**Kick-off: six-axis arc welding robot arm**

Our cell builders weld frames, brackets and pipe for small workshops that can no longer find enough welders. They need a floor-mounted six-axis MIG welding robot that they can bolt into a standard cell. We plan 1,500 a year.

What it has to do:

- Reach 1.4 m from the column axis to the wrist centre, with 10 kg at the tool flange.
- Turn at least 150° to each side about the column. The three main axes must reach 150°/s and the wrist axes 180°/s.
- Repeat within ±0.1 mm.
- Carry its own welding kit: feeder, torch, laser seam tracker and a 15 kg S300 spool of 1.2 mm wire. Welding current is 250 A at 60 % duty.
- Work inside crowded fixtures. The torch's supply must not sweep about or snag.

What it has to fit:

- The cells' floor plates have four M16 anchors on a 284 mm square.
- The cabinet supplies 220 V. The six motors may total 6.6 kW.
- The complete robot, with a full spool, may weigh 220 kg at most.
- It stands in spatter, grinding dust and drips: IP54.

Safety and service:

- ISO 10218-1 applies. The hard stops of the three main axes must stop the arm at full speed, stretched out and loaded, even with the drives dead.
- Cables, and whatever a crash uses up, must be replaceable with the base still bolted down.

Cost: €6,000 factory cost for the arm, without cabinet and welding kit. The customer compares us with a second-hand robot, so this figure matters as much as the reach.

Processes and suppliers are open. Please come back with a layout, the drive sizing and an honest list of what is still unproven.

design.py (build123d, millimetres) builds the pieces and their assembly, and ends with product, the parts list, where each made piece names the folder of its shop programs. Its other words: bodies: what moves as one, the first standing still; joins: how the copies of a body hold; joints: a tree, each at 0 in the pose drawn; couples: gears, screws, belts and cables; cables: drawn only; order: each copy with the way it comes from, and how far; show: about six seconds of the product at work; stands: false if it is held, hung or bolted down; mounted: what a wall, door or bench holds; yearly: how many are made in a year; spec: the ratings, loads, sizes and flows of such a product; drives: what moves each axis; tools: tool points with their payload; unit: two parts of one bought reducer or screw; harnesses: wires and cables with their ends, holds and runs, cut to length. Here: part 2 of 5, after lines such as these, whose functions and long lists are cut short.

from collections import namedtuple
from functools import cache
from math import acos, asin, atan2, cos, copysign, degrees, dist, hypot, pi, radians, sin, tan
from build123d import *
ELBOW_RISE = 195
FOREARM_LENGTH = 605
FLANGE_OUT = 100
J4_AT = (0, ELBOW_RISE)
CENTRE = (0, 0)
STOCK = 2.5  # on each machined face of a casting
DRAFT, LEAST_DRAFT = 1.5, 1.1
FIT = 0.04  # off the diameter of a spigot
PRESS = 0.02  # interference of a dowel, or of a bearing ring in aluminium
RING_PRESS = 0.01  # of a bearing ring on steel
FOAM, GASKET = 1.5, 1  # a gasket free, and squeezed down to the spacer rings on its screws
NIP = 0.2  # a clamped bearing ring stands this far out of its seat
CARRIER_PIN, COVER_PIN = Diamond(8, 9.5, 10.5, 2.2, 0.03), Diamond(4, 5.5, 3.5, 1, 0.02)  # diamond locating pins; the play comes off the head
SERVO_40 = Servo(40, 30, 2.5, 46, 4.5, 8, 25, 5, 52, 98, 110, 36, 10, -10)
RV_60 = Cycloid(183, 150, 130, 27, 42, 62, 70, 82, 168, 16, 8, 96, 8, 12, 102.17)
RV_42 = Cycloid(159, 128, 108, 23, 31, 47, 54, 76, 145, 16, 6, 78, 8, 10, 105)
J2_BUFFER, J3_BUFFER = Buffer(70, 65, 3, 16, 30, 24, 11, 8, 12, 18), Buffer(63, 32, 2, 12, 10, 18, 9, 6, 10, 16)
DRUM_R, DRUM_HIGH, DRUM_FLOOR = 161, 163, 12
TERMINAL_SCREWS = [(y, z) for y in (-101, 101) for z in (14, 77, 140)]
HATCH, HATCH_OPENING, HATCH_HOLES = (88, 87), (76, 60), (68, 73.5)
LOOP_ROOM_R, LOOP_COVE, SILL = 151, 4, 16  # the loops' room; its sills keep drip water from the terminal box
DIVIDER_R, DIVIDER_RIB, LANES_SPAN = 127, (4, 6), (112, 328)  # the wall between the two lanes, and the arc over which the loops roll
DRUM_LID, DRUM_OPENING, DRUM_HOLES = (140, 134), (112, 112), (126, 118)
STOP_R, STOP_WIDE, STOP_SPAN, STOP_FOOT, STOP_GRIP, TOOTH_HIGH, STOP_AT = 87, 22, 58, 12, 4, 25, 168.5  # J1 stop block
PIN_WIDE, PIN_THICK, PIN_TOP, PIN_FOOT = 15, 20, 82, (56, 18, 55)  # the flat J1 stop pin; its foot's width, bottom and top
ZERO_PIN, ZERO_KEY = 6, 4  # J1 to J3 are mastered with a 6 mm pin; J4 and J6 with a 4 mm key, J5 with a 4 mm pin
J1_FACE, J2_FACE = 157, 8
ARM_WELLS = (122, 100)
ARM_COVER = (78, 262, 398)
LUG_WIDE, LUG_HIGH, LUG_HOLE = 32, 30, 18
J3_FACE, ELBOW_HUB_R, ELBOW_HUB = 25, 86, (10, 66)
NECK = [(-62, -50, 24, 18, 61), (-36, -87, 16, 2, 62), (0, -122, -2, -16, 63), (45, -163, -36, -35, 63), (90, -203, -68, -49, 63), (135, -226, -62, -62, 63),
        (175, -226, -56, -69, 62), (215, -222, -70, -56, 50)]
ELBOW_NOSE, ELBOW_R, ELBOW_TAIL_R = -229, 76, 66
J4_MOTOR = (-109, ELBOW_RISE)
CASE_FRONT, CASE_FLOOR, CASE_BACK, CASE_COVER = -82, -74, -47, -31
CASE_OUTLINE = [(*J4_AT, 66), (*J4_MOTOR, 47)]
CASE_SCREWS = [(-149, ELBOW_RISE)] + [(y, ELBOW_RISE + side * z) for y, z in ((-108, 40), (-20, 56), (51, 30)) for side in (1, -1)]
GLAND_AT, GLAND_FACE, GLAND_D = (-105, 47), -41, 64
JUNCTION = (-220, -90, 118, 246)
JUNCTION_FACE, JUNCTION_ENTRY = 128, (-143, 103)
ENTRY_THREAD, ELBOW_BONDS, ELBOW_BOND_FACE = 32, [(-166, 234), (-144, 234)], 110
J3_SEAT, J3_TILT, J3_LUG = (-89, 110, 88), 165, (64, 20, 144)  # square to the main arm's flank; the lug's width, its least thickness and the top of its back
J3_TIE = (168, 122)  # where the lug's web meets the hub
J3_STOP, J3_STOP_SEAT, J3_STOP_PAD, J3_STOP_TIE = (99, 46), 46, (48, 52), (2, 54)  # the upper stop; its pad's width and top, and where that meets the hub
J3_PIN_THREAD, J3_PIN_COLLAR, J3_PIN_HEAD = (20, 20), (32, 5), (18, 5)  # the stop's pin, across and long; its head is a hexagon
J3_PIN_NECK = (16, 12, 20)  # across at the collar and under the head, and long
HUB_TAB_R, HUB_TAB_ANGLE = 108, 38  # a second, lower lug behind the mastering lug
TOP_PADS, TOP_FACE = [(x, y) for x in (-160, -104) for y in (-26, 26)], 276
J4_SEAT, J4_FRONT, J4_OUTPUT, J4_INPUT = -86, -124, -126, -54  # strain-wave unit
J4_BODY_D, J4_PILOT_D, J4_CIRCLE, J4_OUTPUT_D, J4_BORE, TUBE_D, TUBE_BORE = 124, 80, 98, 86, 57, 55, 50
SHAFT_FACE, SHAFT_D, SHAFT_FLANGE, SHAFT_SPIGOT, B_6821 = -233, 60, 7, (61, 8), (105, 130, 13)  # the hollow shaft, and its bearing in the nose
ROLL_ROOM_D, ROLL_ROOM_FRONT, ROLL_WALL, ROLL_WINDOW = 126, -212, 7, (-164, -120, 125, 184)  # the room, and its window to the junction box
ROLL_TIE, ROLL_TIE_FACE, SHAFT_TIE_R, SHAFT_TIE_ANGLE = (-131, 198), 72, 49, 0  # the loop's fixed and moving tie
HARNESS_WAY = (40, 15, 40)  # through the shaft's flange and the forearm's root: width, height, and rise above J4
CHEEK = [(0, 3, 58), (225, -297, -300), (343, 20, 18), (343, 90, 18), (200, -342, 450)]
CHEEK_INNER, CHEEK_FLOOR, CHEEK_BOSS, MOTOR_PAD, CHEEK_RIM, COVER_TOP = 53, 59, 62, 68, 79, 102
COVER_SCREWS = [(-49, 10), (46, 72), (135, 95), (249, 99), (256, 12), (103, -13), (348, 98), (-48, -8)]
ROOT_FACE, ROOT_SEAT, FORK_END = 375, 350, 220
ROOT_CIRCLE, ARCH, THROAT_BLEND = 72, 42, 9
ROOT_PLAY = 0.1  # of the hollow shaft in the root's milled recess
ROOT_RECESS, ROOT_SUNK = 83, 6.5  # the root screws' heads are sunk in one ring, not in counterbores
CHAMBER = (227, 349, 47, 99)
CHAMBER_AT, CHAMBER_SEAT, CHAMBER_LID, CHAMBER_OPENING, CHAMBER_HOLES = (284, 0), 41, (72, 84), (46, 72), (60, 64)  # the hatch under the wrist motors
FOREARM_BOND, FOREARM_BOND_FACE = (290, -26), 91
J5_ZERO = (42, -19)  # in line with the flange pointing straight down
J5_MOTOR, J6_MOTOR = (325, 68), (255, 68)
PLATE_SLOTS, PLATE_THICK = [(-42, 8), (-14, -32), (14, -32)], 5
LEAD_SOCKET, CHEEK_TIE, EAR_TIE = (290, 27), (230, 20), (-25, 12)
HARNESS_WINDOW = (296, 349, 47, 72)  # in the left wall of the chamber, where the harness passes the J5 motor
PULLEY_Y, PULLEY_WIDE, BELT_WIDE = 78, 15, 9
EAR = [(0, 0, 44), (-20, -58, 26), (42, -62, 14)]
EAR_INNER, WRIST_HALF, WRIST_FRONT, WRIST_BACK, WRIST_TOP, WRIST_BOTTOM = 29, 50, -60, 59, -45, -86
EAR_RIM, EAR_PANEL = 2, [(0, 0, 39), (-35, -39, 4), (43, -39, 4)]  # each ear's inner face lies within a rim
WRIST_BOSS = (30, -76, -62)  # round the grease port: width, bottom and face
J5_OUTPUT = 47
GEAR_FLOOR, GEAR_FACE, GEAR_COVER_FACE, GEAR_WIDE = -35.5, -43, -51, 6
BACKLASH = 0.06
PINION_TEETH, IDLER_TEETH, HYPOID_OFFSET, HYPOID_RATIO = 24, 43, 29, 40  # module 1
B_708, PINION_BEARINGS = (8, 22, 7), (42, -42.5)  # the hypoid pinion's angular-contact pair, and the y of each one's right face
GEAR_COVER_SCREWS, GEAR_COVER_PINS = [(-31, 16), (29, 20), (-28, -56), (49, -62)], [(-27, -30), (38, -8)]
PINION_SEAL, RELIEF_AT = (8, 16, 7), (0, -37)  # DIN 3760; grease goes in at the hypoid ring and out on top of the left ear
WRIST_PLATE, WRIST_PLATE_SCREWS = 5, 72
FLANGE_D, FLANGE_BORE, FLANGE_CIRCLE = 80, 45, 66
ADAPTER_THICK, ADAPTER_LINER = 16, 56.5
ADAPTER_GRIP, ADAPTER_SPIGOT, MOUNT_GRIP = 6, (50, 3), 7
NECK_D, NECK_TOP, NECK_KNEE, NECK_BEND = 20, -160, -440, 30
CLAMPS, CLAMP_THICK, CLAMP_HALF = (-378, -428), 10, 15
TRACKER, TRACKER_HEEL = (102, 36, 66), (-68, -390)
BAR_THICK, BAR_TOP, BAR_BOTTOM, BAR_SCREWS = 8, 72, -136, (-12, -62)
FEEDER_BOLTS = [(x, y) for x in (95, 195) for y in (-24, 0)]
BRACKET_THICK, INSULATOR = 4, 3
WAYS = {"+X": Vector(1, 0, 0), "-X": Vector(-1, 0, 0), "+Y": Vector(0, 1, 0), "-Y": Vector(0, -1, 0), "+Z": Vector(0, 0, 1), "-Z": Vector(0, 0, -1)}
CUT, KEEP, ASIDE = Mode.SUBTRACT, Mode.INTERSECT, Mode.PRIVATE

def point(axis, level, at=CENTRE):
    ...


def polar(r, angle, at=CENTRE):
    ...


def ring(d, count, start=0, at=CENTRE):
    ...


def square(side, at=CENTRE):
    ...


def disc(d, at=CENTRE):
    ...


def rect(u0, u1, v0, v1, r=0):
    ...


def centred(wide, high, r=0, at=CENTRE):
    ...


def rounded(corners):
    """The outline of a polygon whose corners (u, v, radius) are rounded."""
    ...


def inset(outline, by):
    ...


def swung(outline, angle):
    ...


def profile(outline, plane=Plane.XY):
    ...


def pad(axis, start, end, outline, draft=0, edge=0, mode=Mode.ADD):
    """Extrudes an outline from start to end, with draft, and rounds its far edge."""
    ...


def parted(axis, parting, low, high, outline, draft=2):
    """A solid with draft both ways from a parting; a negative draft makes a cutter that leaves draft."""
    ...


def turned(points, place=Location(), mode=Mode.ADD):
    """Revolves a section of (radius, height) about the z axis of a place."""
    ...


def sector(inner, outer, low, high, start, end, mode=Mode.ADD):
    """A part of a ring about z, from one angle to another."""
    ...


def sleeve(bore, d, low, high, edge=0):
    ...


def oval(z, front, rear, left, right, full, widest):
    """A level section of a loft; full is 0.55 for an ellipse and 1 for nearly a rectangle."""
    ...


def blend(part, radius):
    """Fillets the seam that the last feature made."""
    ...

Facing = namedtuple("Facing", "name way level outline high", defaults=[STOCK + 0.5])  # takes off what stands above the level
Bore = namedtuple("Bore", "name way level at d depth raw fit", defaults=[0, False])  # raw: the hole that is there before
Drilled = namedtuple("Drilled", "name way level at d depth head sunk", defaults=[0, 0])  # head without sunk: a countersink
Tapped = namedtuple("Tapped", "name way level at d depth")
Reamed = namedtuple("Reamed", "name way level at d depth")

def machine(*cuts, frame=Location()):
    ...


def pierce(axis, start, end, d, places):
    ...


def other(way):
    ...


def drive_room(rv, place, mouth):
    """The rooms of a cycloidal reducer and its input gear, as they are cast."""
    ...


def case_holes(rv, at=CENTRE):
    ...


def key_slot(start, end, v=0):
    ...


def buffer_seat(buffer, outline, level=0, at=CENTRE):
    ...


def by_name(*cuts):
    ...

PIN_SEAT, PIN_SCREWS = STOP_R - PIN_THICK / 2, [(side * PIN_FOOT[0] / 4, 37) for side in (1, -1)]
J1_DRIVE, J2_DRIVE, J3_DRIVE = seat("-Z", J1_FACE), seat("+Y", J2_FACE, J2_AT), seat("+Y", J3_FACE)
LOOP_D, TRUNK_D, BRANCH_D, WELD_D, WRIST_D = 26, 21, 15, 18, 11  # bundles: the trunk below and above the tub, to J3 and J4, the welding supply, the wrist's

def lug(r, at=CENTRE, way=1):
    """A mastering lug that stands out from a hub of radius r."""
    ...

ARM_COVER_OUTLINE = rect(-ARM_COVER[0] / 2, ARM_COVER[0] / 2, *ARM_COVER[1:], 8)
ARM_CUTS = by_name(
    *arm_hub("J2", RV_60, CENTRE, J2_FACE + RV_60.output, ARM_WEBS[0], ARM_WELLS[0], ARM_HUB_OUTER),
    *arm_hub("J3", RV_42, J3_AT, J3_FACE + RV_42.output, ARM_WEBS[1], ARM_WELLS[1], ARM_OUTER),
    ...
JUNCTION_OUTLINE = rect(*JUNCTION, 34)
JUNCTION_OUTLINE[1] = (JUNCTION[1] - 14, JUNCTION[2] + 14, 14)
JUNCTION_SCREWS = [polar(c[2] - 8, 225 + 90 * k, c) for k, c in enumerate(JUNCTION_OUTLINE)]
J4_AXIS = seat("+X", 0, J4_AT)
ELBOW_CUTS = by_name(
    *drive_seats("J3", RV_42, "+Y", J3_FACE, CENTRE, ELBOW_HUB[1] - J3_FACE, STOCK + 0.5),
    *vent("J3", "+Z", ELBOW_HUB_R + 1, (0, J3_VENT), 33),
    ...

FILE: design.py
ELBOW_STOP, ELBOW_STOP_CUTS = Pos(J3_SEAT) * Rot(0, J3_TILT, 0), buffer_seat(J3_BUFFER, centred(J3_LUG[0] + 70, J3_LUG[0] + 16, 32))


def elbow_lug():
    """The buffer's lug stands on the neck; its back leans on the junction box's rear wall, and a web ties its root to the hub."""
    (_, y, _), (wide, thick, top) = J3_SEAT, J3_LUG
    front, rear, heel = (tuple((ELBOW_STOP * Pos(u, 0, v)).position)[::2] for u, v in ((wide / 2, STOCK), (-wide / 2, STOCK), (-wide / 2, -thick)))
    with BuildPart() as boss:
        pad("Y", y + wide / 2, 40, rounded([(*front, 2), (*rear, 2), (*heel, 10), (JUNCTION[1] - 3, top, 3), (front[0], JUNCTION[2] + 3, 3)]), -LEAST_DRAFT)
        pad("Y", JUNCTION_FACE + STOCK, y + wide, inset(JUNCTION_OUTLINE, -6), -2, mode=CUT)  # room for the junction cover
        tie = [(*polar(ELBOW_HUB_R - 4, angle), 2) for angle in J3_TIE] + [(rear[0] - 2, rear[1] + 6, 2), (front[0] + 2, front[1] + 6, 2)]
        pad("Y", ELBOW_HUB[1] - 1, 42, rounded(tie), -LEAST_DRAFT)
    return boss.part


def neck(wall=0):
    return Solid.make_loft([oval(z, front + 1.3 * wall, rear - 1.3 * wall, left + wall, right - wall, 0.8, (front + rear) / 2)
                            for z, front, rear, left, right in NECK])


@cache
def neck_room():
    """The inside of the neck and the junction box, round the barrel's wall."""
    with BuildPart() as room:
        add(neck(7))
        pad("X", -240, -30, rect(-90, 85, 146, 280), mode=CUT)
        pad("Y", 30, JUNCTION_FACE + 5, inset(JUNCTION_OUTLINE, 6))
        pierce("Y", JUNCTION_FACE - 20, JUNCTION_FACE + 5, 14, JUNCTION_SCREWS)
        for x, z in ELBOW_BONDS:
            pad("Y", ELBOW_BOND_FACE - 14, ELBOW_BOND_FACE, [(x, z, 7.5), (x, z + 12, 8.5)], mode=CUT)
        pad("Y", 13, 80, disc(2 * ELBOW_HUB_R + 2), mode=CUT)
        pad("Y", -80, 80, rect(-77, 90, -90, 77, 28), mode=CUT)
        pad("X", -240, -30, disc(ROLL_ROOM_D + 2 * ROLL_WALL, J4_AT), mode=CUT)
        pad("Y", 50, ROLL_TIE_FACE, centred(26, 30, 4, ROLL_TIE), mode=CUT)
        pad("X", -93, -30, rect(-90, 85, 72, 280), mode=CUT)
        pad("Y", -60, GLAND_FACE + 16, disc(GLAND_D, GLAND_AT), mode=CUT)
        pad("Y", GLAND_FACE - 5, -5, disc(38, GLAND_AT))
        pad("Y", 26, 80, rect(*ROLL_WINDOW, 4))
    return room.part.solids().sort_by(SortBy.VOLUME)[-1]


def barrel_room():
    room, pilot = ROLL_ROOM_D / 2 - STOCK, J4_PILOT_D / 2 - STOCK
    return turned([(0, ELBOW_NOSE - 5), (room, ELBOW_NOSE - 5), (room, J4_SEAT - STOCK), (pilot, J4_SEAT - STOCK), (pilot, CASE_FLOOR + 5), (0, CASE_FLOOR + 5)],
                  J4_AXIS, ASIDE)


@cache
def elbow_body():
    """The casting, with barrel and neck still solid."""
    with BuildPart() as elbow:
        barrel = profile(rounded([(0, -270, 0), (ELBOW_R, -270, 0), (ELBOW_R, -165, 300), (ELBOW_TAIL_R, -30, 0), (0, -30, 0)]), Plane.YZ)
        add(J4_AXIS * Solid.revolve(barrel, 360, Axis.Z))
        add(neck())
        blend(elbow, 25)
        pad("Y", 0, -64, disc(GLAND_D + 7, GLAND_AT), 3)
        blend(elbow, 8)
        pad("Y", -66, GLAND_FACE - STOCK, disc(GLAND_D + 52, GLAND_AT), 45, mode=CUT)
        add(parted("Y", 0, -90, 90, rect(-280, ELBOW_NOSE - STOCK - 1.5, 96, 290, 2), -LEAST_DRAFT), mode=CUT)
        add(parted("Y", 0, -90, 90, rect(CASE_FLOOR - 1, 10, 93, 310, 26), -LEAST_DRAFT), mode=CUT)
        pad("Y", ELBOW_HUB[1] + STOCK, ELBOW_HUB[0], disc(2 * ELBOW_HUB_R), -LEAST_DRAFT, 8)
        blend(elbow, 12)
        front = Plane(point("X", CASE_FRONT - 1), z_dir=point("Z", 0, polar(1, LEAST_DRAFT)))
        case = pad("X", CASE_BACK + STOCK, CASE_FRONT - 5, CASE_OUTLINE, mode=ASIDE).split(front)
        add(case.fillet(5, case.faces().sort_by(Axis.X)[0].edges()))
        pad("Y", -60, J4_MOTOR[0] - 32, rect(CASE_FRONT - STOCK - 1.5, CASE_FLOOR, ELBOW_RISE - 33, ELBOW_RISE + 33, 3), LEAST_DRAFT)
        pad("Y", 30, JUNCTION_FACE + STOCK, inset(JUNCTION_OUTLINE, -2), LEAST_DRAFT)
        blend(elbow, 6)
        add(elbow_lug())
        pad("Y", 50, JUNCTION_FACE + STOCK, rect(JUNCTION_ENTRY[0] - 25, JUNCTION[1] - 16, JUNCTION[2] - STOCK - 1, JUNCTION[2] + 4, 3), LEAST_DRAFT)  # the entry's boss
        pad("Y", 22, 56, lug(ELBOW_HUB_R, way=-1), DRAFT)
        pad("Y", 26, 56, swung(lug(HUB_TAB_R - LUG_HIGH, way=-1), HUB_TAB_ANGLE), DRAFT)
        pad("Y", J3_FACE - STOCK, J3_FACE + 22, rounded([(60, -40, 6), (130, 14, 14), (130, 76, 14), (30, 76, 6)]), 2, 3)
        pad("Y", J3_FACE + 15, J3_STOP_PAD[1], disc(J3_STOP_PAD[0], J3_STOP) + [(*polar(ELBOW_HUB_R - 8, angle), 4) for angle in J3_STOP_TIE[::-1]], 2, 2)
        for at in TOP_PADS:
            pad("Z", 245, TOP_FACE + STOCK, centred(36, 32, 11, at), 8)
            blend(elbow, 5)
        pad("Y", -80, J3_FACE - STOCK, centred(138, 138, 22), mode=CUT)
        pierce("Y", -20, J3_FACE - STOCK, 44, square(120)[2:] + square(120)[:1])
        pierce("Y", -20, J3_FACE - STOCK, 24, [(-48, 69)])  # the hub's rim opens at all four corners of the motor
        add(pad("X", CASE_BACK + 5, CASE_FLOOR, inset(CASE_OUTLINE, 6), edge=2, mode=ASIDE) - [pad("X", -90, -30, disc(13, at), mode=ASIDE) for at in CASE_SCREWS],
            mode=CUT)
        drive_room(RV_42, J3_DRIVE, ELBOW_HUB[1] - J3_FACE)
    return elbow.part


@cache
def elbow_casting():
    with BuildPart() as elbow:
        add(elbow_body())
        add(neck_room(), mode=CUT)
        add(barrel_room(), mode=CUT)
    return elbow.part


def make_elbow():
    with BuildPart() as elbow:
        add(elbow_casting())
        machine(*ELBOW_CUTS.values())
        machine(*ELBOW_STOP_CUTS, frame=ELBOW_STOP)
    return elbow.part


def slots_at(motor):
    return [(motor[0] + u, motor[1] + v) for u, v in PLATE_SLOTS]


def cheek_cuts(name, way, motor):
    side = sum(WAYS[way])
    return [Facing(name + " rim", way, side * CHEEK_RIM, rect(-66, 364, -62, 114, 11)),
            Facing(name + " boss", way, side * CHEEK_BOSS, disc(84), CHEEK_RIM - CHEEK_BOSS),
            Facing(name + " motor pad", way, side * MOTOR_PAD, rect(motor[0] - 53, motor[0] + 26, 24, 93, 4.5), CHEEK_RIM - MOTOR_PAD),
            Tapped(name + " plate screws", way, side * MOTOR_PAD, slots_at(motor), 4, 9),
            Tapped(name + " cover screws", way, side * CHEEK_RIM, COVER_SCREWS, 4, 10)]


ROOT_OUTPUT = FOREARM_LENGTH + SHAFT_FACE
MOTOR_WINDOWS = {side: centred(55, 44, 3, (x - 5.5 * side, z)) for side, (x, z) in ((1, J5_MOTOR), (-1, J6_MOTOR))}
THROAT = rounded([(200, -100, 0), (352, -100, 0), (326, 6, 72), (200, 6, 0)])  # under the arch
ROOT_SCREWS, ROOT_DOWEL = ring(ROOT_CIRCLE, 12, 135)[:10], [(0, -44)]  # the harness takes the two places at the top
HARNESS_SLOT = centred(*HARNESS_WAY[:2], HARNESS_WAY[1] / 2, (0, HARNESS_WAY[2]))
FOREARM_CUTS = by_name(
    *cheek_cuts("right", "+Y", J5_MOTOR),
    Bore("J5 reducer pilot", "+Y", CHEEK_BOSS, CENTRE, 60, 10, 54, True),
    Tapped("J5 case screws", "+Y", CHEEK_BOSS, ring(71, 6, 30), 4, 11),
    *cheek_cuts("left", "-Y", J6_MOTOR),
    Bore("J5 bearing seat", "-Y", -CHEEK_BOSS, CENTRE, 65, 7, 54, True),
    Bore("trunnion hole", "-Y", 7 - CHEEK_BOSS, CENTRE, 60, 3, 54),
    Tapped("retainer screws", "-Y", -CHEEK_BOSS, ring(73, 4, 45), 3, 10.5),
    Facing("root face", "+X", ROOT_FACE, disc(2 * ELBOW_R + 6)),
    Bore("J4 pilot", "+X", ROOT_FACE, CENTRE, B_6821[0], ROOT_FACE - ROOT_OUTPUT, 50, True),
    Bore("torch cable bore", "+X", ROOT_OUTPUT, CENTRE, TUBE_D, ROOT_OUTPUT - ROOT_SEAT + 4, 50, True),
    Drilled("root screws", "+X", ROOT_OUTPUT, ROOT_SCREWS, 6.6, ROOT_OUTPUT - ROOT_SEAT + STOCK),
    Reamed("dowel", "+X", ROOT_OUTPUT, ROOT_DOWEL, 4, 7),
    Facing("J4 mastering slot", "-Y", 2 - ELBOW_R, key_slot(ROOT_FACE - 12, ROOT_FACE + 5)),
    Reamed("J5 mastering hole", "+Y", CHEEK_FLOOR, [J5_ZERO], ZERO_KEY, 7),
    Tapped("tie mount", "+Y", CHEEK_FLOOR, [CHEEK_TIE], 4, 8),
    Facing("hatch seat", "-Z", CHAMBER_SEAT, centred(CHAMBER_LID[0] + 8, CHAMBER_LID[1] + 6, 10.5, CHAMBER_AT)),
    Tapped("hatch screws", "-Z", CHAMBER_SEAT, [c[:2] for c in centred(*CHAMBER_HOLES, 0, CHAMBER_AT)], 4, 8),
    Tapped("earth screw", "-Z", FOREARM_BOND_FACE, [FOREARM_BOND], 4, 9))


def cheek_pocket(start, end, wall, edge):
    """The belt room in a cheek or its cover, round the bosses of the cover screws."""
    return pad("Y", start, end, inset(CHEEK, wall), DRAFT, edge, ASIDE) - [pad("Y", end + copysign(1, end - start), start, disc(14, at), 2, mode=ASIDE)
                                                                           for at in COVER_SCREWS]


@cache
def fork_room():
    with BuildPart() as room:
        pad("Z", -90, 130, rounded([(-90, -CHEEK_INNER, 0), (FORK_END, -CHEEK_INNER, 34), (FORK_END, CHEEK_INNER, 34), (-90, CHEEK_INNER, 0)]))
        pad("X", 100, ROOT_SEAT - ROOT_SUNK, rect(-CHEEK_INNER, CHEEK_INNER, -100, ARCH, THROAT_BLEND + 1), edge=THROAT_BLEND)
    return room.part


@cache
def harness_tunnel():
    """From the shaft's flange, leftward inside the root, and forward into the motor chamber."""
    wide, high, rise = HARNESS_WAY
    turn = ((ROOT_SEAT + ROOT_OUTPUT) / 2 + 0.5, rise + 1, high / 2)
    with BuildPart() as tunnel:
        pad("X", ROOT_FACE + 5, turn[0] - 2, HARNESS_SLOT)
        pad("Y", wide / 4, -40, [turn])
        pad("Y", -35, -50, [turn, (338, 57, high / 2 + 1)])
        pad("Y", -45, -CHEEK_FLOOR - 3, rect(*HARNESS_WINDOW, 4))
    return tunnel.part


@cache
def forearm_casting():
    with BuildPart() as forearm:
        pad("X", 230, ROOT_FACE + STOCK, disc(2 * ELBOW_R))
        pad("Y", -90, 90, THROAT, mode=CUT)
        blend(forearm, 5)
        for side in (1, -1):
            pad("Y", 0, side * (CHEEK_RIM + STOCK), CHEEK, 1)
            pad("Y", side * 62, side * (CHEEK_RIM - 1), rect(296, 356, -8, 8, 6), 3, 3)  # rib under the cheek
        add(fork_room(), mode=CUT)
        for side, motor in ((1, J5_MOTOR), (-1, J6_MOTOR)):
            add(cheek_pocket(side * (CHEEK_RIM + 3), side * CHEEK_FLOOR, 7, 3), mode=CUT)
            pad("Y", side * (CHEEK_FLOOR - 1), side * (CHEEK_BOSS + STOCK), disc(83), 3)
            pad("Y", side * (CHEEK_FLOOR - 1), side * (MOTOR_PAD + STOCK), rect(motor[0] - 52, motor[0] + 31, 25, 104, 5), 3)
            pad("Y", side * 40, side * 80, MOTOR_WINDOWS[side], mode=CUT)
        pad("Y", -CHEEK_INNER + 1, CHEEK_INNER - 1, rect(*CHAMBER, 4), mode=CUT)
        pad("X", ROOT_SEAT - ROOT_SUNK - 1, ROOT_FACE + 5, disc(50), mode=CUT)
        pad("X", ROOT_SEAT, 328, rect(-CHEEK_INNER - 2, -30, ARCH - 8, ARCH + 4, 4))  # covers the harness's tunnel
        add(harness_tunnel(), mode=CUT)
        add(parted("Y", 0, -70, 70, disc(50), -2), mode=CUT)
        pad("Z", ARCH + 1, CHAMBER_SEAT - STOCK, centred(CHAMBER_LID[0] + 2, CHAMBER_LID[1] + 1, 8, CHAMBER_AT))
        pad("Z", ARCH - 10, CHAMBER[2] + 1, centred(*CHAMBER_OPENING, 6, CHAMBER_AT), mode=CUT)
        pad("Z", CHAMBER[3] + 1, FOREARM_BOND_FACE, disc(13, FOREARM_BOND), 5)
    return forearm.part


def make_forearm():
    with BuildPart() as forearm:
        add(forearm_casting())
        machine(*FOREARM_CUTS.values())
        pad("X", ROOT_SEAT, ROOT_SEAT - ROOT_SUNK - 1, disc(ROOT_RECESS), mode=CUT)  # seat of the root screws
    return forearm.part


COVER_RIM, COVER_GRIP = CHEEK_RIM + GASKET, 11


def forearm_cover_cuts(side):
    out = "+Y" if side > 0 else "-Y"
    return [Facing("rim", other(out), side * COVER_RIM, rect(-66, 368, -62, 114, 11)),
            Drilled("screw holes", out, side * COVER_TOP, COVER_SCREWS, 4.5, COVER_TOP - COVER_RIM, 8, COVER_TOP - COVER_RIM - COVER_GRIP)]


@cache
def forearm_cover_casting(side):
    with BuildPart() as cover:
        pad("Y", COVER_RIM - STOCK, COVER_TOP, inset(CHEEK, 1.3), 3, 13)
        add(cheek_pocket(COVER_RIM - 3, COVER_TOP - 4, 5.5, 9), mode=CUT)
        if side < 0:
            mirror(about=Plane.XZ, mode=Mode.REPLACE)
    return cover.part


def forearm_cover(side):
    with BuildPart() as cover:
        add(forearm_cover_casting(side))
        machine(*forearm_cover_cuts(side))
    return cover.part


def make_right_cover():
    return forearm_cover(1)


def make_left_cover():
    return forearm_cover(-1)


BELT_COVER_CUTS = by_name(
    Facing("rim", "-X", CASE_BACK, inset(CASE_OUTLINE, -4)),
    Bore("seal seat", "-X", CASE_BACK, J4_AT, 68, 8, 52, True),
    Bore("tube hole", "-X", CASE_BACK + 8, J4_AT, 58, 9, 52),
    Drilled("screw holes", "+X", CASE_COVER, CASE_SCREWS, 4.5, CASE_COVER - CASE_BACK, 8, 8),
    Tapped("mouth screws", "+X", CASE_COVER, ring(75, 3, 60, J4_AT), 3, 6))


@cache
def belt_cover_casting():
    with BuildPart() as cover:
        pad("X", CASE_BACK - STOCK, CASE_COVER, CASE_OUTLINE, 3, 9)
        pad("X", CASE_BACK - 3, CASE_COVER - 5, inset(CASE_OUTLINE, 12), 3, 4, CUT)
        pad("X", CASE_COVER - 2, CASE_BACK - STOCK, disc(82, J4_AT), 3)
        pad("X", CASE_COVER + 1, CASE_BACK - 3, disc(54, J4_AT), 3, mode=CUT)
    return cover.part


def make_belt_cover():
    with BuildPart() as cover:
        add(belt_cover_casting())
        machine(*BELT_COVER_CUTS.values())
    return cover.part


GAS_TIE = (-128, 150)
JUNCTION_COVER_CUTS = by_name(
    Facing("rim", "-Y", JUNCTION_FACE, inset(JUNCTION_OUTLINE, -4)),
    Drilled("screw holes", "+Y", JUNCTION_FACE + 10, JUNCTION_SCREWS, 4.5, 10, 8, 6),
    Tapped("tie mount", "+Y", JUNCTION_FACE + 10, [GAS_TIE], 4, 7))


@cache
def junction_cover_casting():
    with BuildPart() as cover:
        pad("Y", JUNCTION_FACE - STOCK, JUNCTION_FACE + 10, JUNCTION_OUTLINE, 3, 7)
        pad("Y", JUNCTION_FACE - 3, JUNCTION_FACE + 5, inset(rect(*JUNCTION, 42), 10), 3, 4, CUT)
    return cover.part


def make_junction_cover():
    with BuildPart() as cover:
        add(junction_cover_casting())
        machine(*JUNCTION_COVER_CUTS.values())
    return cover.part

TRAIN_LENGTH = PINION_TEETH + IDLER_TEETH
TRAIN_ANGLE = degrees(asin(HYPOID_OFFSET / TRAIN_LENGTH)) - 90
IDLER_AT, HYPOID_AT = polar(TRAIN_LENGTH / 2, TRAIN_ANGLE), polar(TRAIN_LENGTH, TRAIN_ANGLE)
WRIST_PLAN = rounded([(WRIST_FRONT, -WRIST_HALF, 32), (WRIST_BACK, -WRIST_HALF, 10), (WRIST_BACK, WRIST_HALF, 10), (WRIST_FRONT, WRIST_HALF, 32)])
J5_SCREWS = ring(27, 6, TRAIN_ANGLE)
GEAR_COVER = [(0, 0, 44), (-26, -56, 12), (*HYPOID_AT, 16.7), (44, -67, 10)]
COVER_PIN_TURN = degrees(atan2(*(GEAR_COVER_PINS[1][k] - GEAR_COVER_PINS[0][k] for k in (1, 0))))
WRIST_SOLE = WRIST_BOTTOM + NIP  # the wrist plate bears on the outer ring of the flange bearing, and clamps it
WRIST_CUTS = by_name(
    Facing("sole", "-Z", WRIST_SOLE, inset(WRIST_PLAN, -4)),
    Bore("J6 bearing seat", "-Z", WRIST_SOLE, CENTRE, 86, 8 - NIP, 72, True),
    Bore("gear room", "-Z", WRIST_BOTTOM + 8, CENTRE, 80, 25, 46),
    Bore("seal seat", "-Z", -53, CENTRE, 58, 4, 46, True),
    Bore("cable bore", "-Z", -49, CENTRE, 52, 5, 46),
    Facing("gear cover face", "-Y", GEAR_FACE, rect(-70, 76, -62, 52, 11), 8),
    Facing("gear cover heel", "-Y", GEAR_FACE, [(-59, -52, 11), (28, -66.6, 11), (65, -66.6, 11), (65, -52, 11)], 8),  # rises over the J6 bearing's seat
    Bore("input pocket", "-Y", GEAR_FACE, CENTRE, 42, GEAR_FLOOR - GEAR_FACE),
    Bore("idler pocket", "-Y", GEAR_FACE, IDLER_AT, 48, GEAR_FLOOR - GEAR_FACE),
    Bore("pinion pocket", "-Y", GEAR_FACE, HYPOID_AT, 29, GEAR_FLOOR - GEAR_FACE),
    Bore("left cap seat", "-Y", GEAR_FLOOR, CENTRE, 38, 8),
    Bore("pinion way", "-Y", GEAR_FLOOR, HYPOID_AT, 14, 20),
    Reamed("idler pin", "-Y", GEAR_FLOOR, [IDLER_AT], 5 - PRESS, 8),
    Reamed("cover dowels", "-Y", GEAR_FACE, GEAR_COVER_PINS, 4 - PRESS, 6),
    Tapped("cover screws", "-Y", GEAR_FACE, GEAR_COVER_SCREWS, 4, 9.5),
    Bore("right cap seat", "-Y", EAR_INNER, CENTRE, 38, 11),
    Facing("right ear", "+Y", WRIST_HALF + 1, disc(80)),
    Bore("J5 pilot", "+Y", WRIST_HALF + 1, CENTRE, 40, WRIST_HALF + 1 - J5_OUTPUT, 0, True),
    Drilled("J5 screws", "+Y", J5_OUTPUT, J5_SCREWS, 5.5, 7),
    Bore("pinion bearing seat", "+Y", WRIST_HALF, HYPOID_AT, B_708[1], 17, 0, True),  # 2 deeper than the ring sits, so that the plug can preload it
    Tapped("pinion plug", "+Y", WRIST_HALF, [HYPOID_AT], 24, 7),
    Bore("pinion shaft way", "+Y", WRIST_HALF - 17, HYPOID_AT, 14, 16),
    Reamed("J5 mastering hole", "+Y", WRIST_HALF, [J5_ZERO], ZERO_KEY, 8),
    Tapped("grease port", "-X", WRIST_BOSS[2], [(0, -62)], 8, 25),
    Drilled("relief way", "+Z", EAR[0][2], [RELIEF_AT], 4, 25),
    Tapped("relief port", "+Z", EAR[0][2], [RELIEF_AT], 6, 8),
    Drilled("tie hole", "+Y", WRIST_HALF + 1, [EAR_TIE], 4.5, 12),
    Tapped("tie mount", "+Y", WRIST_HALF - 11, [EAR_TIE], 4, 12),
    Tapped("plate screws", "-Z", WRIST_SOLE, square(WRIST_PLATE_SCREWS), 4, 8.5))


@cache
def wrist_housing_casting():
    with BuildPart() as wrist:
        pad("Z", WRIST_SOLE - STOCK, WRIST_TOP, WRIST_PLAN, edge=9)
        for side in (1, -1):
            pad("Y", side * 40, side * WRIST_HALF, EAR, edge=3)
            add(pad("Y", side * 40, side * (EAR_INNER - EAR_RIM), EAR, edge=2, mode=ASIDE) - pad("Y", 0, side * EAR_INNER, EAR_PANEL, edge=1.5, mode=ASIDE))
        wide, low, face = WRIST_BOSS
        pad("X", face + 22, face, rect(-wide / 2, wide / 2, low, WRIST_TOP + 1, 5), edge=2.5)
        pad("Y", WRIST_HALF - 1, WRIST_HALF + 1 + STOCK, disc(74), 5)
        turned([(0, -95), (37, -95), (36, -53 - STOCK), (23.5, -53 - STOCK), (23, -40), (0, -40)], mode=CUT)
    return wrist.part


def make_wrist_housing():
    with BuildPart() as wrist:
        add(wrist_housing_casting())
        machine(*WRIST_CUTS.values())
    return wrist.part


# ======== Turned and milled pieces
def teeth(count):
    """The toothed rim of an involute spur gear of module 1 and 20 degrees, with a tooth on +x."""
    base, root, tip = count / 2 * cos(radians(20)), count / 2 - 1.25, count / 2 + 1

    def half(r):
        roll = acos(min(base / r, 1))
        return degrees((pi / 2 - BACKLASH) / count + tan(radians(20)) - radians(20) - tan(roll) + roll)
    foot = max(base, root + 0.2)
    edges = []
    for angle in (360 * k / count for k in range(count)):
        for side in (-1, 1):
            edges.append(Edge.make_line(polar(root, angle + side * half(root)), polar(foot, angle + side * half(foot))))
            edges.append(Edge.make_three_point_arc(*(polar(r, angle + side * half(r)) for r in (foot, count / 2, tip))))
        edges.append(Edge.make_line(polar(tip, angle - half(tip)), polar(tip, angle + half(tip))))
        edges.append(Edge.make_line(polar(root, angle + half(root)), polar(root, angle + 360 / count - half(root))))
    return Face(Wire(edges), [Wire.make_circle(count / 2 - 2)])


# The hollow tool flange, in the wrist's frame.
RING_SEAT = WRIST_BOTTOM + 8 - NIP
FLANGE_SECTION = [(FLANGE_BORE / 2 + 1, -FLANGE_OUT), (FLANGE_D / 2 - 0.5, -FLANGE_OUT), (FLANGE_D / 2, -99.5), (FLANGE_D / 2, -92), (36.5, -92),
                  (36.5, WRIST_BOTTOM), (35, WRIST_BOTTOM), (35, RING_SEAT - 0.5),
                  (34.5, RING_SEAT), (25, RING_SEAT), (25, WRIST_TOP - 1), (24.5, WRIST_TOP), (FLANGE_BORE / 2 + 1, WRIST_TOP), (FLANGE_BORE / 2, WRIST_TOP - 1),
                  (FLANGE_BORE / 2, -99)]
FLANGE_CUTS = by_name(
    Tapped("tool screws", "-Z", -FLANGE_OUT, ring(FLANGE_CIRCLE, 6, 30), 4, 7),
    Reamed("tool dowel", "-Z", -FLANGE_OUT, ring(FLANGE_CIRCLE, 1, 15), 4, 5.5),
    Facing("J6 mastering notch", "-Z", -91.5, key_slot(FLANGE_D / 2 - 3, FLANGE_D / 2 + 5), 9),
    Tapped("ring screws", "+Z", RING_SEAT, ring(57.5, 6), 3, 8))


def make_tool_flange():
    with BuildPart() as flange:
        turned(FLANGE_SECTION)
        machine(*FLANGE_CUTS.values())
    return flange.part


# The trunnion carries the left ear on its gear cover; z runs outward
TRUNNION_R, INPUT_SEAT_R, IDLER_SEAT_R = (50 + RING_PRESS) / 2, (19 - RING_PRESS) / 2, (16 - RING_PRESS) / 2
SEAL_DEEP = PINION_SEAL[2] + 1  # a lip seal behind the inner bearing keeps the grease from the belt
TRUNNION_SECTION = [(10, -6), (16.5, -6), (17 - FIT / 2, -5.5), (17 - FIT / 2, 1), (TRUNNION_R, 1), (TRUNNION_R, 13.4), (24.4, 14), (14, 14), (14, 26.5),
                    (13.5, 27), (10, 27),
                    (INPUT_SEAT_R, 26.5), (INPUT_SEAT_R, 21), (8, 21), (8, 20), (7, 20), (7, SEAL_DEEP), (PINION_SEAL[1] / 2, SEAL_DEEP), (PINION_SEAL[1] / 2, 0.6),
                    (PINION_SEAL[1] / 2 + 0.3, 0), (INPUT_SEAT_R, 0), (INPUT_SEAT_R, -5.5)]
TRUNNION_HOLES = Drilled("screw holes", "+Z", 14, ring(41, 4, 45), 4.5, 14)


def make_trunnion():
    with BuildPart() as trunnion:
        turned(TRUNNION_SECTION)
        machine(TRUNNION_HOLES)
    return trunnion.part


# The J6 spur gears; z runs outward from their inner face
GEAR_PLANE = GEAR_FLOOR - 0.5
INPUT_END = PULLEY_Y + PULLEY_WIDE + GEAR_PLANE
INPUT_SECTION = [(0, 0), (PINION_TEETH / 2 + 1, 0), (PINION_TEETH / 2 + 1, GEAR_WIDE), (6.3, GEAR_WIDE), (5.5, GEAR_WIDE + 0.8), (5.5, 8), (4, 8),
                 (4, INPUT_END - 0.5), (3.5, INPUT_END), (0, INPUT_END)]
INPUT_FLAT = Facing("flat", "+X", 3.5, rect(-12, 12, INPUT_END - 13, INPUT_END + 7, 3.5), 1)
IDLER_SECTION = [(7, 0), (IDLER_TEETH / 2 + 1, 0), (IDLER_TEETH / 2 + 1, GEAR_WIDE), (8.3, GEAR_WIDE), (IDLER_SEAT_R, GEAR_WIDE - 0.3), (IDLER_SEAT_R, 1), (7, 1)]
DRIVEN_SECTION, DRIVEN_KEY = sleeve(B_708[0], PINION_TEETH + 2, 0, GEAR_WIDE), (2, 5)  # DIN 6885 key 2 x 2


def gear(section, count):
    turned([(min(r, count / 2 - 1.5), z) for r, z in section])
    extrude(teeth(count), GEAR_WIDE, dir=(0, 0, 1))


def make_input_pinion():
    with BuildPart() as pinion:
        gear(INPUT_SECTION, PINION_TEETH)
        machine(INPUT_FLAT)
    return pinion.part


def make_idler_gear():
    with BuildPart() as idler:
        gear(IDLER_SECTION, IDLER_TEETH)
    return idler.part


def make_driven_gear():
    with BuildPart() as driven:
        gear(DRIVEN_SECTION, PINION_TEETH)
        pad("Z", 0, GEAR_WIDE, rect(0, DRIVEN_KEY[1], -DRIVEN_KEY[0] / 2, DRIVEN_KEY[0] / 2), mode=CUT)
    return driven.part


GEAR_COVER_CUTS = by_name(
    Bore("trunnion pilot", "+Y", GEAR_FACE, CENTRE, 34, 8.5, 0, True),
    Bore("bearing seat", "+Y", GEAR_FACE, HYPOID_AT, B_708[1], GEAR_FACE - PINION_BEARINGS[1] + B_708[2], 0, True),
    Bore("inner ring relief", "+Y", PINION_BEARINGS[1] - B_708[2], HYPOID_AT, 17, 0.3),
    Reamed("dowel", "+Y", GEAR_FACE, GEAR_COVER_PINS[:1], 4, 8.5),
    Reamed("diamond pin", "+Y", GEAR_FACE, GEAR_COVER_PINS[1:], COVER_PIN.d, COVER_PIN.head + 0.5),
    Tapped("trunnion screws", "-Y", GEAR_COVER_FACE, TRUNNION_HOLES.at, 4, 10),
    Drilled("screw holes", "-Y", GEAR_COVER_FACE, GEAR_COVER_SCREWS, 4.5, 8, 9))


def make_gear_cover():
    with BuildPart() as cover:
        pad("Y", GEAR_FACE, GEAR_COVER_FACE, GEAR_COVER)
        machine(*GEAR_COVER_CUTS.values())
    return cover.part


WRIST_PLATE_CUTS = by_name(
    Bore("seal seat", "-Z", WRIST_BOTTOM - WRIST_PLATE, CENTRE, 81, WRIST_PLATE + 0.5, 78, True),
    Facing("J6 mastering slot", "-Z", WRIST_BOTTOM - WRIST_PLATE + 2, key_slot(43, WRIST_BACK + 5)),
    Drilled("screw holes", "-Z", WRIST_BOTTOM - WRIST_PLATE, square(WRIST_PLATE_SCREWS), 4.5, WRIST_PLATE, 9))


def make_wrist_plate():
    with BuildPart() as plate:
        pad("Z", WRIST_BOTTOM, WRIST_BOTTOM - WRIST_PLATE, WRIST_PLAN)
        machine(*WRIST_PLATE_CUTS.values())
    return plate.part


# The hollow J4 shaft, and the guide tube that leads the torch cable on through the reducer; z is the elbow's x
SHAFT_SHOULDER, SHAFT_TAIL = ELBOW_NOSE + B_6821[2], J4_OUTPUT + SHAFT_SPIGOT[1]
TUBE_ENDS = (J4_OUTPUT - SHAFT_FLANGE + 1, CASE_COVER - 7)
JOURNAL_R, ROOT_PILOT_R, GUARD_R, TAIL_R = (B_6821[0] + PRESS) / 2, (B_6821[0] - ROOT_PLAY) / 2, ROLL_ROOM_D / 2 - 1, (SHAFT_SPIGOT[0] - FIT) / 2
SHAFT_WAIST = [(SHAFT_D / 2, ROLL_ROOM_FRONT), (SHAFT_D / 2, J4_OUTPUT - SHAFT_FLANGE), (J4_OUTPUT_D / 2, J4_OUTPUT - SHAFT_FLANGE)]


def shaft_section(waist=SHAFT_WAIST):
    bore = TUBE_BORE / 2
    return [(bore + 2.5, SHAFT_FACE), (ROOT_PILOT_R - 0.5, SHAFT_FACE), (ROOT_PILOT_R, SHAFT_FACE + 0.5), (ROOT_PILOT_R, ELBOW_NOSE - 0.5), (JOURNAL_R, ELBOW_NOSE),
            (JOURNAL_R, SHAFT_SHOULDER), (55.5, SHAFT_SHOULDER), (55.5, SHAFT_SHOULDER + 1), (GUARD_R, SHAFT_SHOULDER + 1), (GUARD_R, ROLL_ROOM_FRONT - 0.5),
            (GUARD_R - 0.5, ROLL_ROOM_FRONT), *waist, (J4_OUTPUT_D / 2, J4_OUTPUT), (TAIL_R, J4_OUTPUT), (TAIL_R, SHAFT_TAIL - 0.5), (TAIL_R - 0.5, SHAFT_TAIL),
            (TUBE_D / 2 + 0.5, SHAFT_TAIL), (TUBE_D / 2, SHAFT_TAIL - 0.5), (TUBE_D / 2, TUBE_ENDS[0]), (bore + 1, TUBE_ENDS[0]), (bore, TUBE_ENDS[0] - 3),
            (bore, SHAFT_FACE + 5)]


# The driver reaches the rear flange's screws through the tapped holes of the front one.
SHAFT_CUTS = by_name(
    Facing("harness slot", "-Z", ROLL_ROOM_FRONT + 0.5, HARNESS_SLOT, ROLL_ROOM_FRONT - SHAFT_FACE + 1),
    Tapped("root screws", "-Z", SHAFT_FACE, ROOT_SCREWS, 6, ROLL_ROOM_FRONT - SHAFT_FACE + 2),
    Reamed("dowel", "-Z", SHAFT_FACE, ROOT_DOWEL, 4, 5),
    Drilled("screw holes", "+Z", J4_OUTPUT, ROOT_SCREWS, 5.5, SHAFT_FLANGE),
    Tapped("loop tie", "+Z", ROLL_ROOM_FRONT, [polar(SHAFT_TIE_R, SHAFT_TIE_ANGLE)], 4, 8))
TUBE_SECTION = [(TUBE_BORE / 2, TUBE_ENDS[0] + 4), *sleeve(TUBE_BORE + 2.4, TUBE_D - FIT, *TUBE_ENDS, 0.8), (TUBE_BORE / 2, TUBE_ENDS[1] - 4)]
# The torch cable enters the turning tube through a standing bell mouth of acetal
MOUTH_SECTION = [(TUBE_BORE / 2, -6), (28.3, -6), (28.9, -5.4), (28.9, 0), (42, 0), (42, 3), (41, 4), (31.5, 4), (28, 2.7), (26, 0), (TUBE_BORE / 2, -3.5)]
MOUTH_HOLES = Drilled("screw holes", "+Z", 4, ring(75, 3, 60), 3.4, 4, 6.8)


def make_tube_mouth():
    with BuildPart() as mouth:
        turned(MOUTH_SECTION)
        machine(MOUTH_HOLES)
    return mouth.part


def make_hollow_shaft():
    with BuildPart() as shaft:
        turned(shaft_section())
        machine(*SHAFT_CUTS.values())
    return shaft.part


def revolved(section):
    with BuildPart() as part:
        turned(section)
    return part.part


def make_guide_tube():
    return revolved(TUBE_SECTION)


# The J1 stop block is a segment under the reducer's flange, on six of its screws. Its tooth meets the flat pin in the base face to face.
# The pin bears the drive's peak torque (17 kN) at 480 MPa, 1.55 times under its yield. A crash folds it at about 3500 N m, and 7 mm take up 280 J;
# it is then unscrewed through the drum's hatch
STOP_SEAT = J1_FACE - RV_60.back
STOP_OUTLINE = [(*polar(STOP_R + 0.5, -STOP_SPAN), STOP_WIDE / 2), (0, 0, STOP_R + STOP_WIDE / 2), (*polar(STOP_R + 0.5, STOP_SPAN), STOP_WIDE / 2),
                (0, 0, STOP_WIDE / 2 - STOP_R)]
STOP_STEPS = [Facing("step", "-Z", STOP_SEAT - STOP_FOOT, swung(centred(96, 84, 10.5, (STOP_R - 18, side * (42 - PIN_WIDE / 2))), side * (180 - STOP_AT)), TOOTH_HIGH)
              for side in (1, -1)]
STOP_HOLES = Drilled("screw holes", "-Z", STOP_SEAT - STOP_FOOT, case_holes(RV_60)[-3:] + case_holes(RV_60)[:3], 8.4, STOP_FOOT, 13.5, STOP_FOOT - STOP_GRIP)
PIN_HOLES = Drilled("screw holes", "+Z", PIN_THICK, PIN_SCREWS, 11, PIN_THICK, 17, 10)


def make_stop_block():
    with BuildPart() as block:
        pad("Z", STOP_SEAT, STOP_SEAT - TOOTH_HIGH, STOP_OUTLINE)
        machine(*STOP_STEPS)
        machine(STOP_HOLES)
    return block.part


def stop_pin_outline(foot=PIN_FOOT[0] - FIT):
    half = [(foot / 2, PIN_FOOT[1], 12), (foot / 2, PIN_FOOT[2], 2), (PIN_WIDE / 2, PIN_FOOT[2], 5), (PIN_WIDE / 2, PIN_TOP, 1)]
    return rounded(half + [(-u, v, r) for u, v, r in half[::-1]])


def make_stop_pin():
    with BuildPart() as pin:
        pad("Z", 0, PIN_THICK, stop_pin_outline())
        machine(PIN_HOLES)
    return pin.part


# J3's upper stop is a waisted pin of soft steel, whose head meets the main arm's mastering lug. It bears the drive's peak torque;
# a crash folds its neck, and it is then unscrewed and renewed
J3_PIN_CHIN = J3_PIN_COLLAR[1] + J3_PIN_NECK[2]
J3_PIN_TOP, J3_PIN_HEAD_R = J3_PIN_CHIN + J3_PIN_HEAD[1], 11
J3_PIN_RELIEF = (17.7, 3)  # of the thread, across and long
J3_PIN_WAIST = [(J3_PIN_HEAD_R + 2, J3_PIN_COLLAR[1], 0), (J3_PIN_HEAD_R + 2, J3_PIN_CHIN, 0), (J3_PIN_NECK[1] / 2, J3_PIN_CHIN, 2), (J3_PIN_NECK[0] / 2, J3_PIN_COLLAR[1], 3)]


def elbow_pin_section():
    """The pin before its neck and its thread's relief are cut."""
    d, reach = J3_PIN_THREAD
    return [(0, -reach), (d / 2 - 1.2, -reach), (d / 2, 1.2 - reach), *sleeve(d, J3_PIN_COLLAR[0], 0, J3_PIN_COLLAR[1], 0.5)[:-1],
            (J3_PIN_HEAD_R, J3_PIN_COLLAR[1]), (J3_PIN_HEAD_R, J3_PIN_TOP - 1), (J3_PIN_HEAD_R - 2.5, J3_PIN_TOP), (0, J3_PIN_TOP)]


def make_elbow_stop_pin():
    with BuildPart() as pin:
        turned(elbow_pin_section())
        turned(sleeve(J3_PIN_RELIEF[0], J3_PIN_COLLAR[0], -J3_PIN_RELIEF[1], 0), mode=CUT)
        revolve(profile(rounded(J3_PIN_WAIST), Plane.XZ), Axis.Z, mode=CUT)
        with BuildSketch(Plane.XY.offset(J3_PIN_CHIN)):
            Circle(J3_PIN_COLLAR[0] / 2)
            RegularPolygon(J3_PIN_HEAD[0] / 2, 6, major_radius=False, mode=CUT)
        extrude(amount=J3_PIN_HEAD[1], mode=CUT)
    return pin.part


# The adapter insulates the torch from the flange, and lines the flange's bore for the torch cable. No metal passes through it: one ring of screws,
# sunk deep, holds it on the flange, and the torch's screws end in blind threads. Each side has its own pilot and dowel.
PILOT_R, SPIGOT_R, SPIGOT_END = (FLANGE_BORE - FIT) / 2, (ADAPTER_SPIGOT[0] - FIT) / 2, -ADAPTER_THICK - ADAPTER_SPIGOT[1]
ADAPTER_SECTION = [(18, SPIGOT_END), (SPIGOT_R - 0.5, SPIGOT_END), (SPIGOT_R, SPIGOT_END + 0.5), (SPIGOT_R, -ADAPTER_THICK), (39.5, -ADAPTER_THICK),
                   (40, 0.5 - ADAPTER_THICK), (40, -0.5), (39.5, 0), (PILOT_R, 0), (PILOT_R, 8), (22.2, 9), (22.2, ADAPTER_LINER - 0.5),
                   (21.7, ADAPTER_LINER), (20.5, ADAPTER_LINER), (18, ADAPTER_LINER - 6)]
ADAPTER_CUTS = by_name(
    Drilled("screw holes", "-Z", -ADAPTER_THICK, FLANGE_CUTS["tool screws"].at, 4.5, ADAPTER_THICK, 8, ADAPTER_THICK - ADAPTER_GRIP),
    Reamed("dowel", "-Z", -ADAPTER_THICK, FLANGE_CUTS["tool dowel"].at, 4 - PRESS, ADAPTER_THICK + 0.5),
    Tapped("torch screws", "-Z", -ADAPTER_THICK, ring(FLANGE_CIRCLE, 6), 4, 10),
    Reamed("torch dowel", "-Z", -ADAPTER_THICK, ring(FLANGE_CIRCLE, 1, 192), 4 - PRESS, 6))


def make_torch_adapter():
    with BuildPart() as adapter:
        turned(ADAPTER_SECTION)
        machine(*ADAPTER_CUTS.values())
    return adapter.part


GLAND_SECTION = [(10.5, 0), (GLAND_D / 2, 0), (GLAND_D / 2, 3), (GLAND_D / 2 - 1, 4), (17, 4), (15, 12), (10.5, 12)]
GLAND_HOLES = Drilled("screw holes", "+Z", 4, ring(52, 4, 10), 4.5, 4)


def make_gland_plate():
    with BuildPart() as plate:
        turned(GLAND_SECTION)
        machine(GLAND_HOLES)
    return plate.part


CLAMP_OUTLINE = rounded([(-26, -CLAMP_HALF, 4), (14, -CLAMP_HALF, 8), (18, -9, 4.5), (32, -9, 3), (32, 9, 3), (18, 9, 4.5), (14, CLAMP_HALF, 8),
                         (-26, CLAMP_HALF, 2)])
CLAMP_SLIT, CLAMP_SCREW, CLAMP_FIXINGS = 3, 25, (-22, -13)
CLAMP_CUTS = by_name(
    Bore("neck bore", "+Z", CLAMP_THICK / 2, CENTRE, NECK_D, CLAMP_THICK + 0.5, 0, True),
    Drilled("pinch hole", "-Y", -9, [(CLAMP_SCREW, 0)], 4.5, 8),
    Tapped("pinch thread", "+Y", 9, [(CLAMP_SCREW, 0)], 4, 9),
    Tapped("link screws", "+Y", CLAMP_HALF, [(x, 0) for x in CLAMP_FIXINGS], 4, 8.5))


def make_neck_clamp():
    with BuildPart() as clamp:
        pad("Z", -CLAMP_THICK / 2, CLAMP_THICK / 2, CLAMP_OUTLINE)
        pad("Z", -CLAMP_THICK, CLAMP_THICK, rect(0, 40, -CLAMP_SLIT / 2, CLAMP_SLIT / 2), mode=CUT)
        machine(*CLAMP_CUTS.values())
    return clamp.part


# The tracker's frame: its heel is the origin, and z runs up parallel to the nozzle.
BAR_OUTLINE = rect(-CLAMP_HALF, CLAMP_HALF, BAR_BOTTOM, BAR_TOP)
BAR_CUTS = by_name(
    Drilled("tracker screws", "+X", BAR_THICK, [(0, 16), (0, 52)], 4.5, BAR_THICK, 9),
    Tapped("link screws", "+Y", CLAMP_HALF, [(BAR_THICK / 2, z) for z in BAR_SCREWS], 4, 8.5))


def make_tracker_bar():
    with BuildPart() as bar:
        pad("X", 0, BAR_THICK, BAR_OUTLINE)
        machine(*BAR_CUTS.values())
    return bar.part


# ======== Sheet pieces
Blank = namedtuple("Blank", "thick outline openings cuts", defaults=[()])


def holes(d, places):
    return [disc(d, at) for at in places]


def grid(wide, high, at=CENTRE):
    return [corner[:2] for corner in centred(wide, high, 0, at)]


def cut_out(blank):
    with BuildPart() as piece:
        with BuildSketch():
            add(profile(blank.outline))
            add([profile(opening) for opening in blank.openings], mode=CUT)
        extrude(amount=blank.thick, dir=(0, 0, 1))
        if blank.cuts:
            machine(*blank.cuts)
    return piece.part


def from_tracker(x, z):
    return polar(hypot(x, z), degrees(atan2(z, x)) + NECK_BEND, TRACKER_HEEL)


LINK_HOLES = [(x, z) for z in CLAMPS for x in CLAMP_FIXINGS] + [from_tracker(BAR_THICK / 2, z) for z in BAR_SCREWS]
TRACKER_LINK = Blank(5, [(*LINK_HOLES[k], 6.5) for k in (1, 0, 4, 5, 3)], holes(4.5, LINK_HOLES) + holes(24, [(-32, -404)]))
SHOULDER_CAP, ELBOW_CAP = (Blank(2, disc(well + 26), holes(4.5, ring(well + 14, 4, 45))) for well in ARM_WELLS)
WELD_CLIPS = [(39, z) for z in (ARM_COVER[1] + 26, ARM_COVER[2] - 26)]
ARM_LID = Blank(5, ARM_COVER_OUTLINE, holes(4.5, ARM_CUTS["cover screws"].at),
                [Tapped("clip screws", "+Z", 5, [(x - WELD_D / 2 - 10, z) for x, z in WELD_CLIPS], 5, 7)])
MOTOR_PLATE = Blank(PLATE_THICK, rounded([(-23, -39, 4), (23, -39, 4), (23, 22, 4), (-51, 22, 4), (-51, -4, 6)]),
                    [disc(30.4)] + [centred(7.5, 4.5, 2.25, at) for at in PLATE_SLOTS],
                    [Tapped("motor screws", "+Z", PLATE_THICK, ring(SERVO_40.circle, 4, 45), 4, 7)])
RETAINER = Blank(2, disc(81), [disc(61.5)] + holes(3.4, FOREARM_CUTS["retainer screws"].at))

# Sockets on the terminal plate (y, z); the two large ones stand 66 apart, for their levers
MOTOR_SOCKET, ENCODER_SOCKET, WELD_SOCKET, FEEDER_SOCKET = (-58, 72), (8, 72), (64, 34), (64, 76)
GAS_UNION, TRACKER_SOCKET, EARTH = (73, 110), (50, 110), (-25, 123)
SOCKET_FLANGE, SOCKET_OPENING, SOCKET_HOLES = (43, 93), (35, 60), (32, 83)  # bulkhead housing, size 10 B
SOCKET_SCREWS = grid(*SOCKET_HOLES, MOTOR_SOCKET) + grid(*SOCKET_HOLES, ENCODER_SOCKET)
BOARD, BOARD_HOLES, STANDOFF = (74, 58), grid(66, 50), 8
CELL_ROWS = (13, -5)
TERMINAL_OUTLINE = rect(-108.5, 108.5, 5, 149, 8)
TERMINAL_PLATE = Blank(4, TERMINAL_OUTLINE, holes(5.5, TERMINAL_SCREWS) + [centred(*SOCKET_OPENING, 3, at) for at in (MOTOR_SOCKET, ENCODER_SOCKET)]
                       + [disc(24.4, WELD_SOCKET), disc(20.4, FEEDER_SOCKET), *holes(12.4, [GAS_UNION, TRACKER_SOCKET])],
                       [Tapped("socket screws", "+Z", 4, SOCKET_SCREWS, 4, 6), Tapped("earth screw", "+Z", 4, [EARTH], 5, 6)])
TERMINAL_GASKET = Blank(FOAM, TERMINAL_OUTLINE, holes(8, TERMINAL_SCREWS) + [rect(-85, 85, 12, 132, 10)])
BATTERY_LID = Blank(3, centred(*HATCH, 5), holes(4.5, grid(*HATCH_HOLES)) + holes(3.4, BOARD_HOLES))
LID_GASKET = Blank(FOAM, BATTERY_LID.outline, holes(7, grid(*HATCH_HOLES)) + [centred(*HATCH_OPENING, 3)])
FEEDER_PAD = Blank(INSULATOR, rect(16, 212, -38, 16, 5), holes(8.5, FEEDER_BOLTS))
MOTOR_HATCH = Blank(2, centred(*CHAMBER_LID, 7, CHAMBER_AT), holes(4.5, FOREARM_CUTS["hatch screws"].at) + [disc(12.4, LEAD_SOCKET)])
DRUM_HATCH = Blank(4, centred(*DRUM_LID, 7), holes(5.5, grid(*DRUM_HOLES)))
DRUM_GASKET = Blank(FOAM, DRUM_HATCH.outline, holes(8, grid(*DRUM_HOLES)) + [centred(*DRUM_OPENING, 8)])

# The J1 loops press outward as they roll: the trunk on the divider, the welding supply on the liner. Both are greased; gates are start, end and top
Hoop = namedtuple("Hoop", "r thick low high gates")
HOOP_SEAM, HOOP_GAP = 44, 0.2  # degrees
LOOP_DIVIDER = Hoop(DIVIDER_R, 2, DRUM_FLOOR, 152, [(56, LANES_SPAN[0], 124), (LANES_SPAN[1], 392, 124)])
DRUM_LINER = Hoop(LOOP_ROOM_R - 1, 1, SILL, DRUM_HIGH - 1, [(56, 104, 128), (LANES_SPAN[1], 392, 124)])


def hoop(h):
    with BuildPart() as piece:
        sector(h.r, h.r + h.thick, h.low, h.high, HOOP_SEAM, HOOP_SEAM + 360 - HOOP_GAP)
        for start, end, top in h.gates:
            sector(h.r - 1, h.r + h.thick + 1, h.low - 1, top, start, end, CUT)
    return piece.part


def make_loop_divider():
    return hoop(LOOP_DIVIDER)


def make_drum_liner():
    return hoop(DRUM_LINER)


def make_drum_hatch():
    return cut_out(DRUM_HATCH)


def make_drum_gasket():
    return cut_out(DRUM_GASKET)


def make_motor_hatch():
    return cut_out(MOTOR_HATCH)


def make_tracker_link():
    return cut_out(TRACKER_LINK)


def make_shoulder_cap():
    return cut_out(SHOULDER_CAP)


def make_elbow_cap():
    return cut_out(ELBOW_CAP)


def make_arm_cover():
    return cut_out(ARM_LID)


def make_motor_plate():
    return cut_out(MOTOR_PLATE)


def make_bearing_retainer():
    return cut_out(RETAINER)


def make_terminal_plate():
    return cut_out(TERMINAL_PLATE)
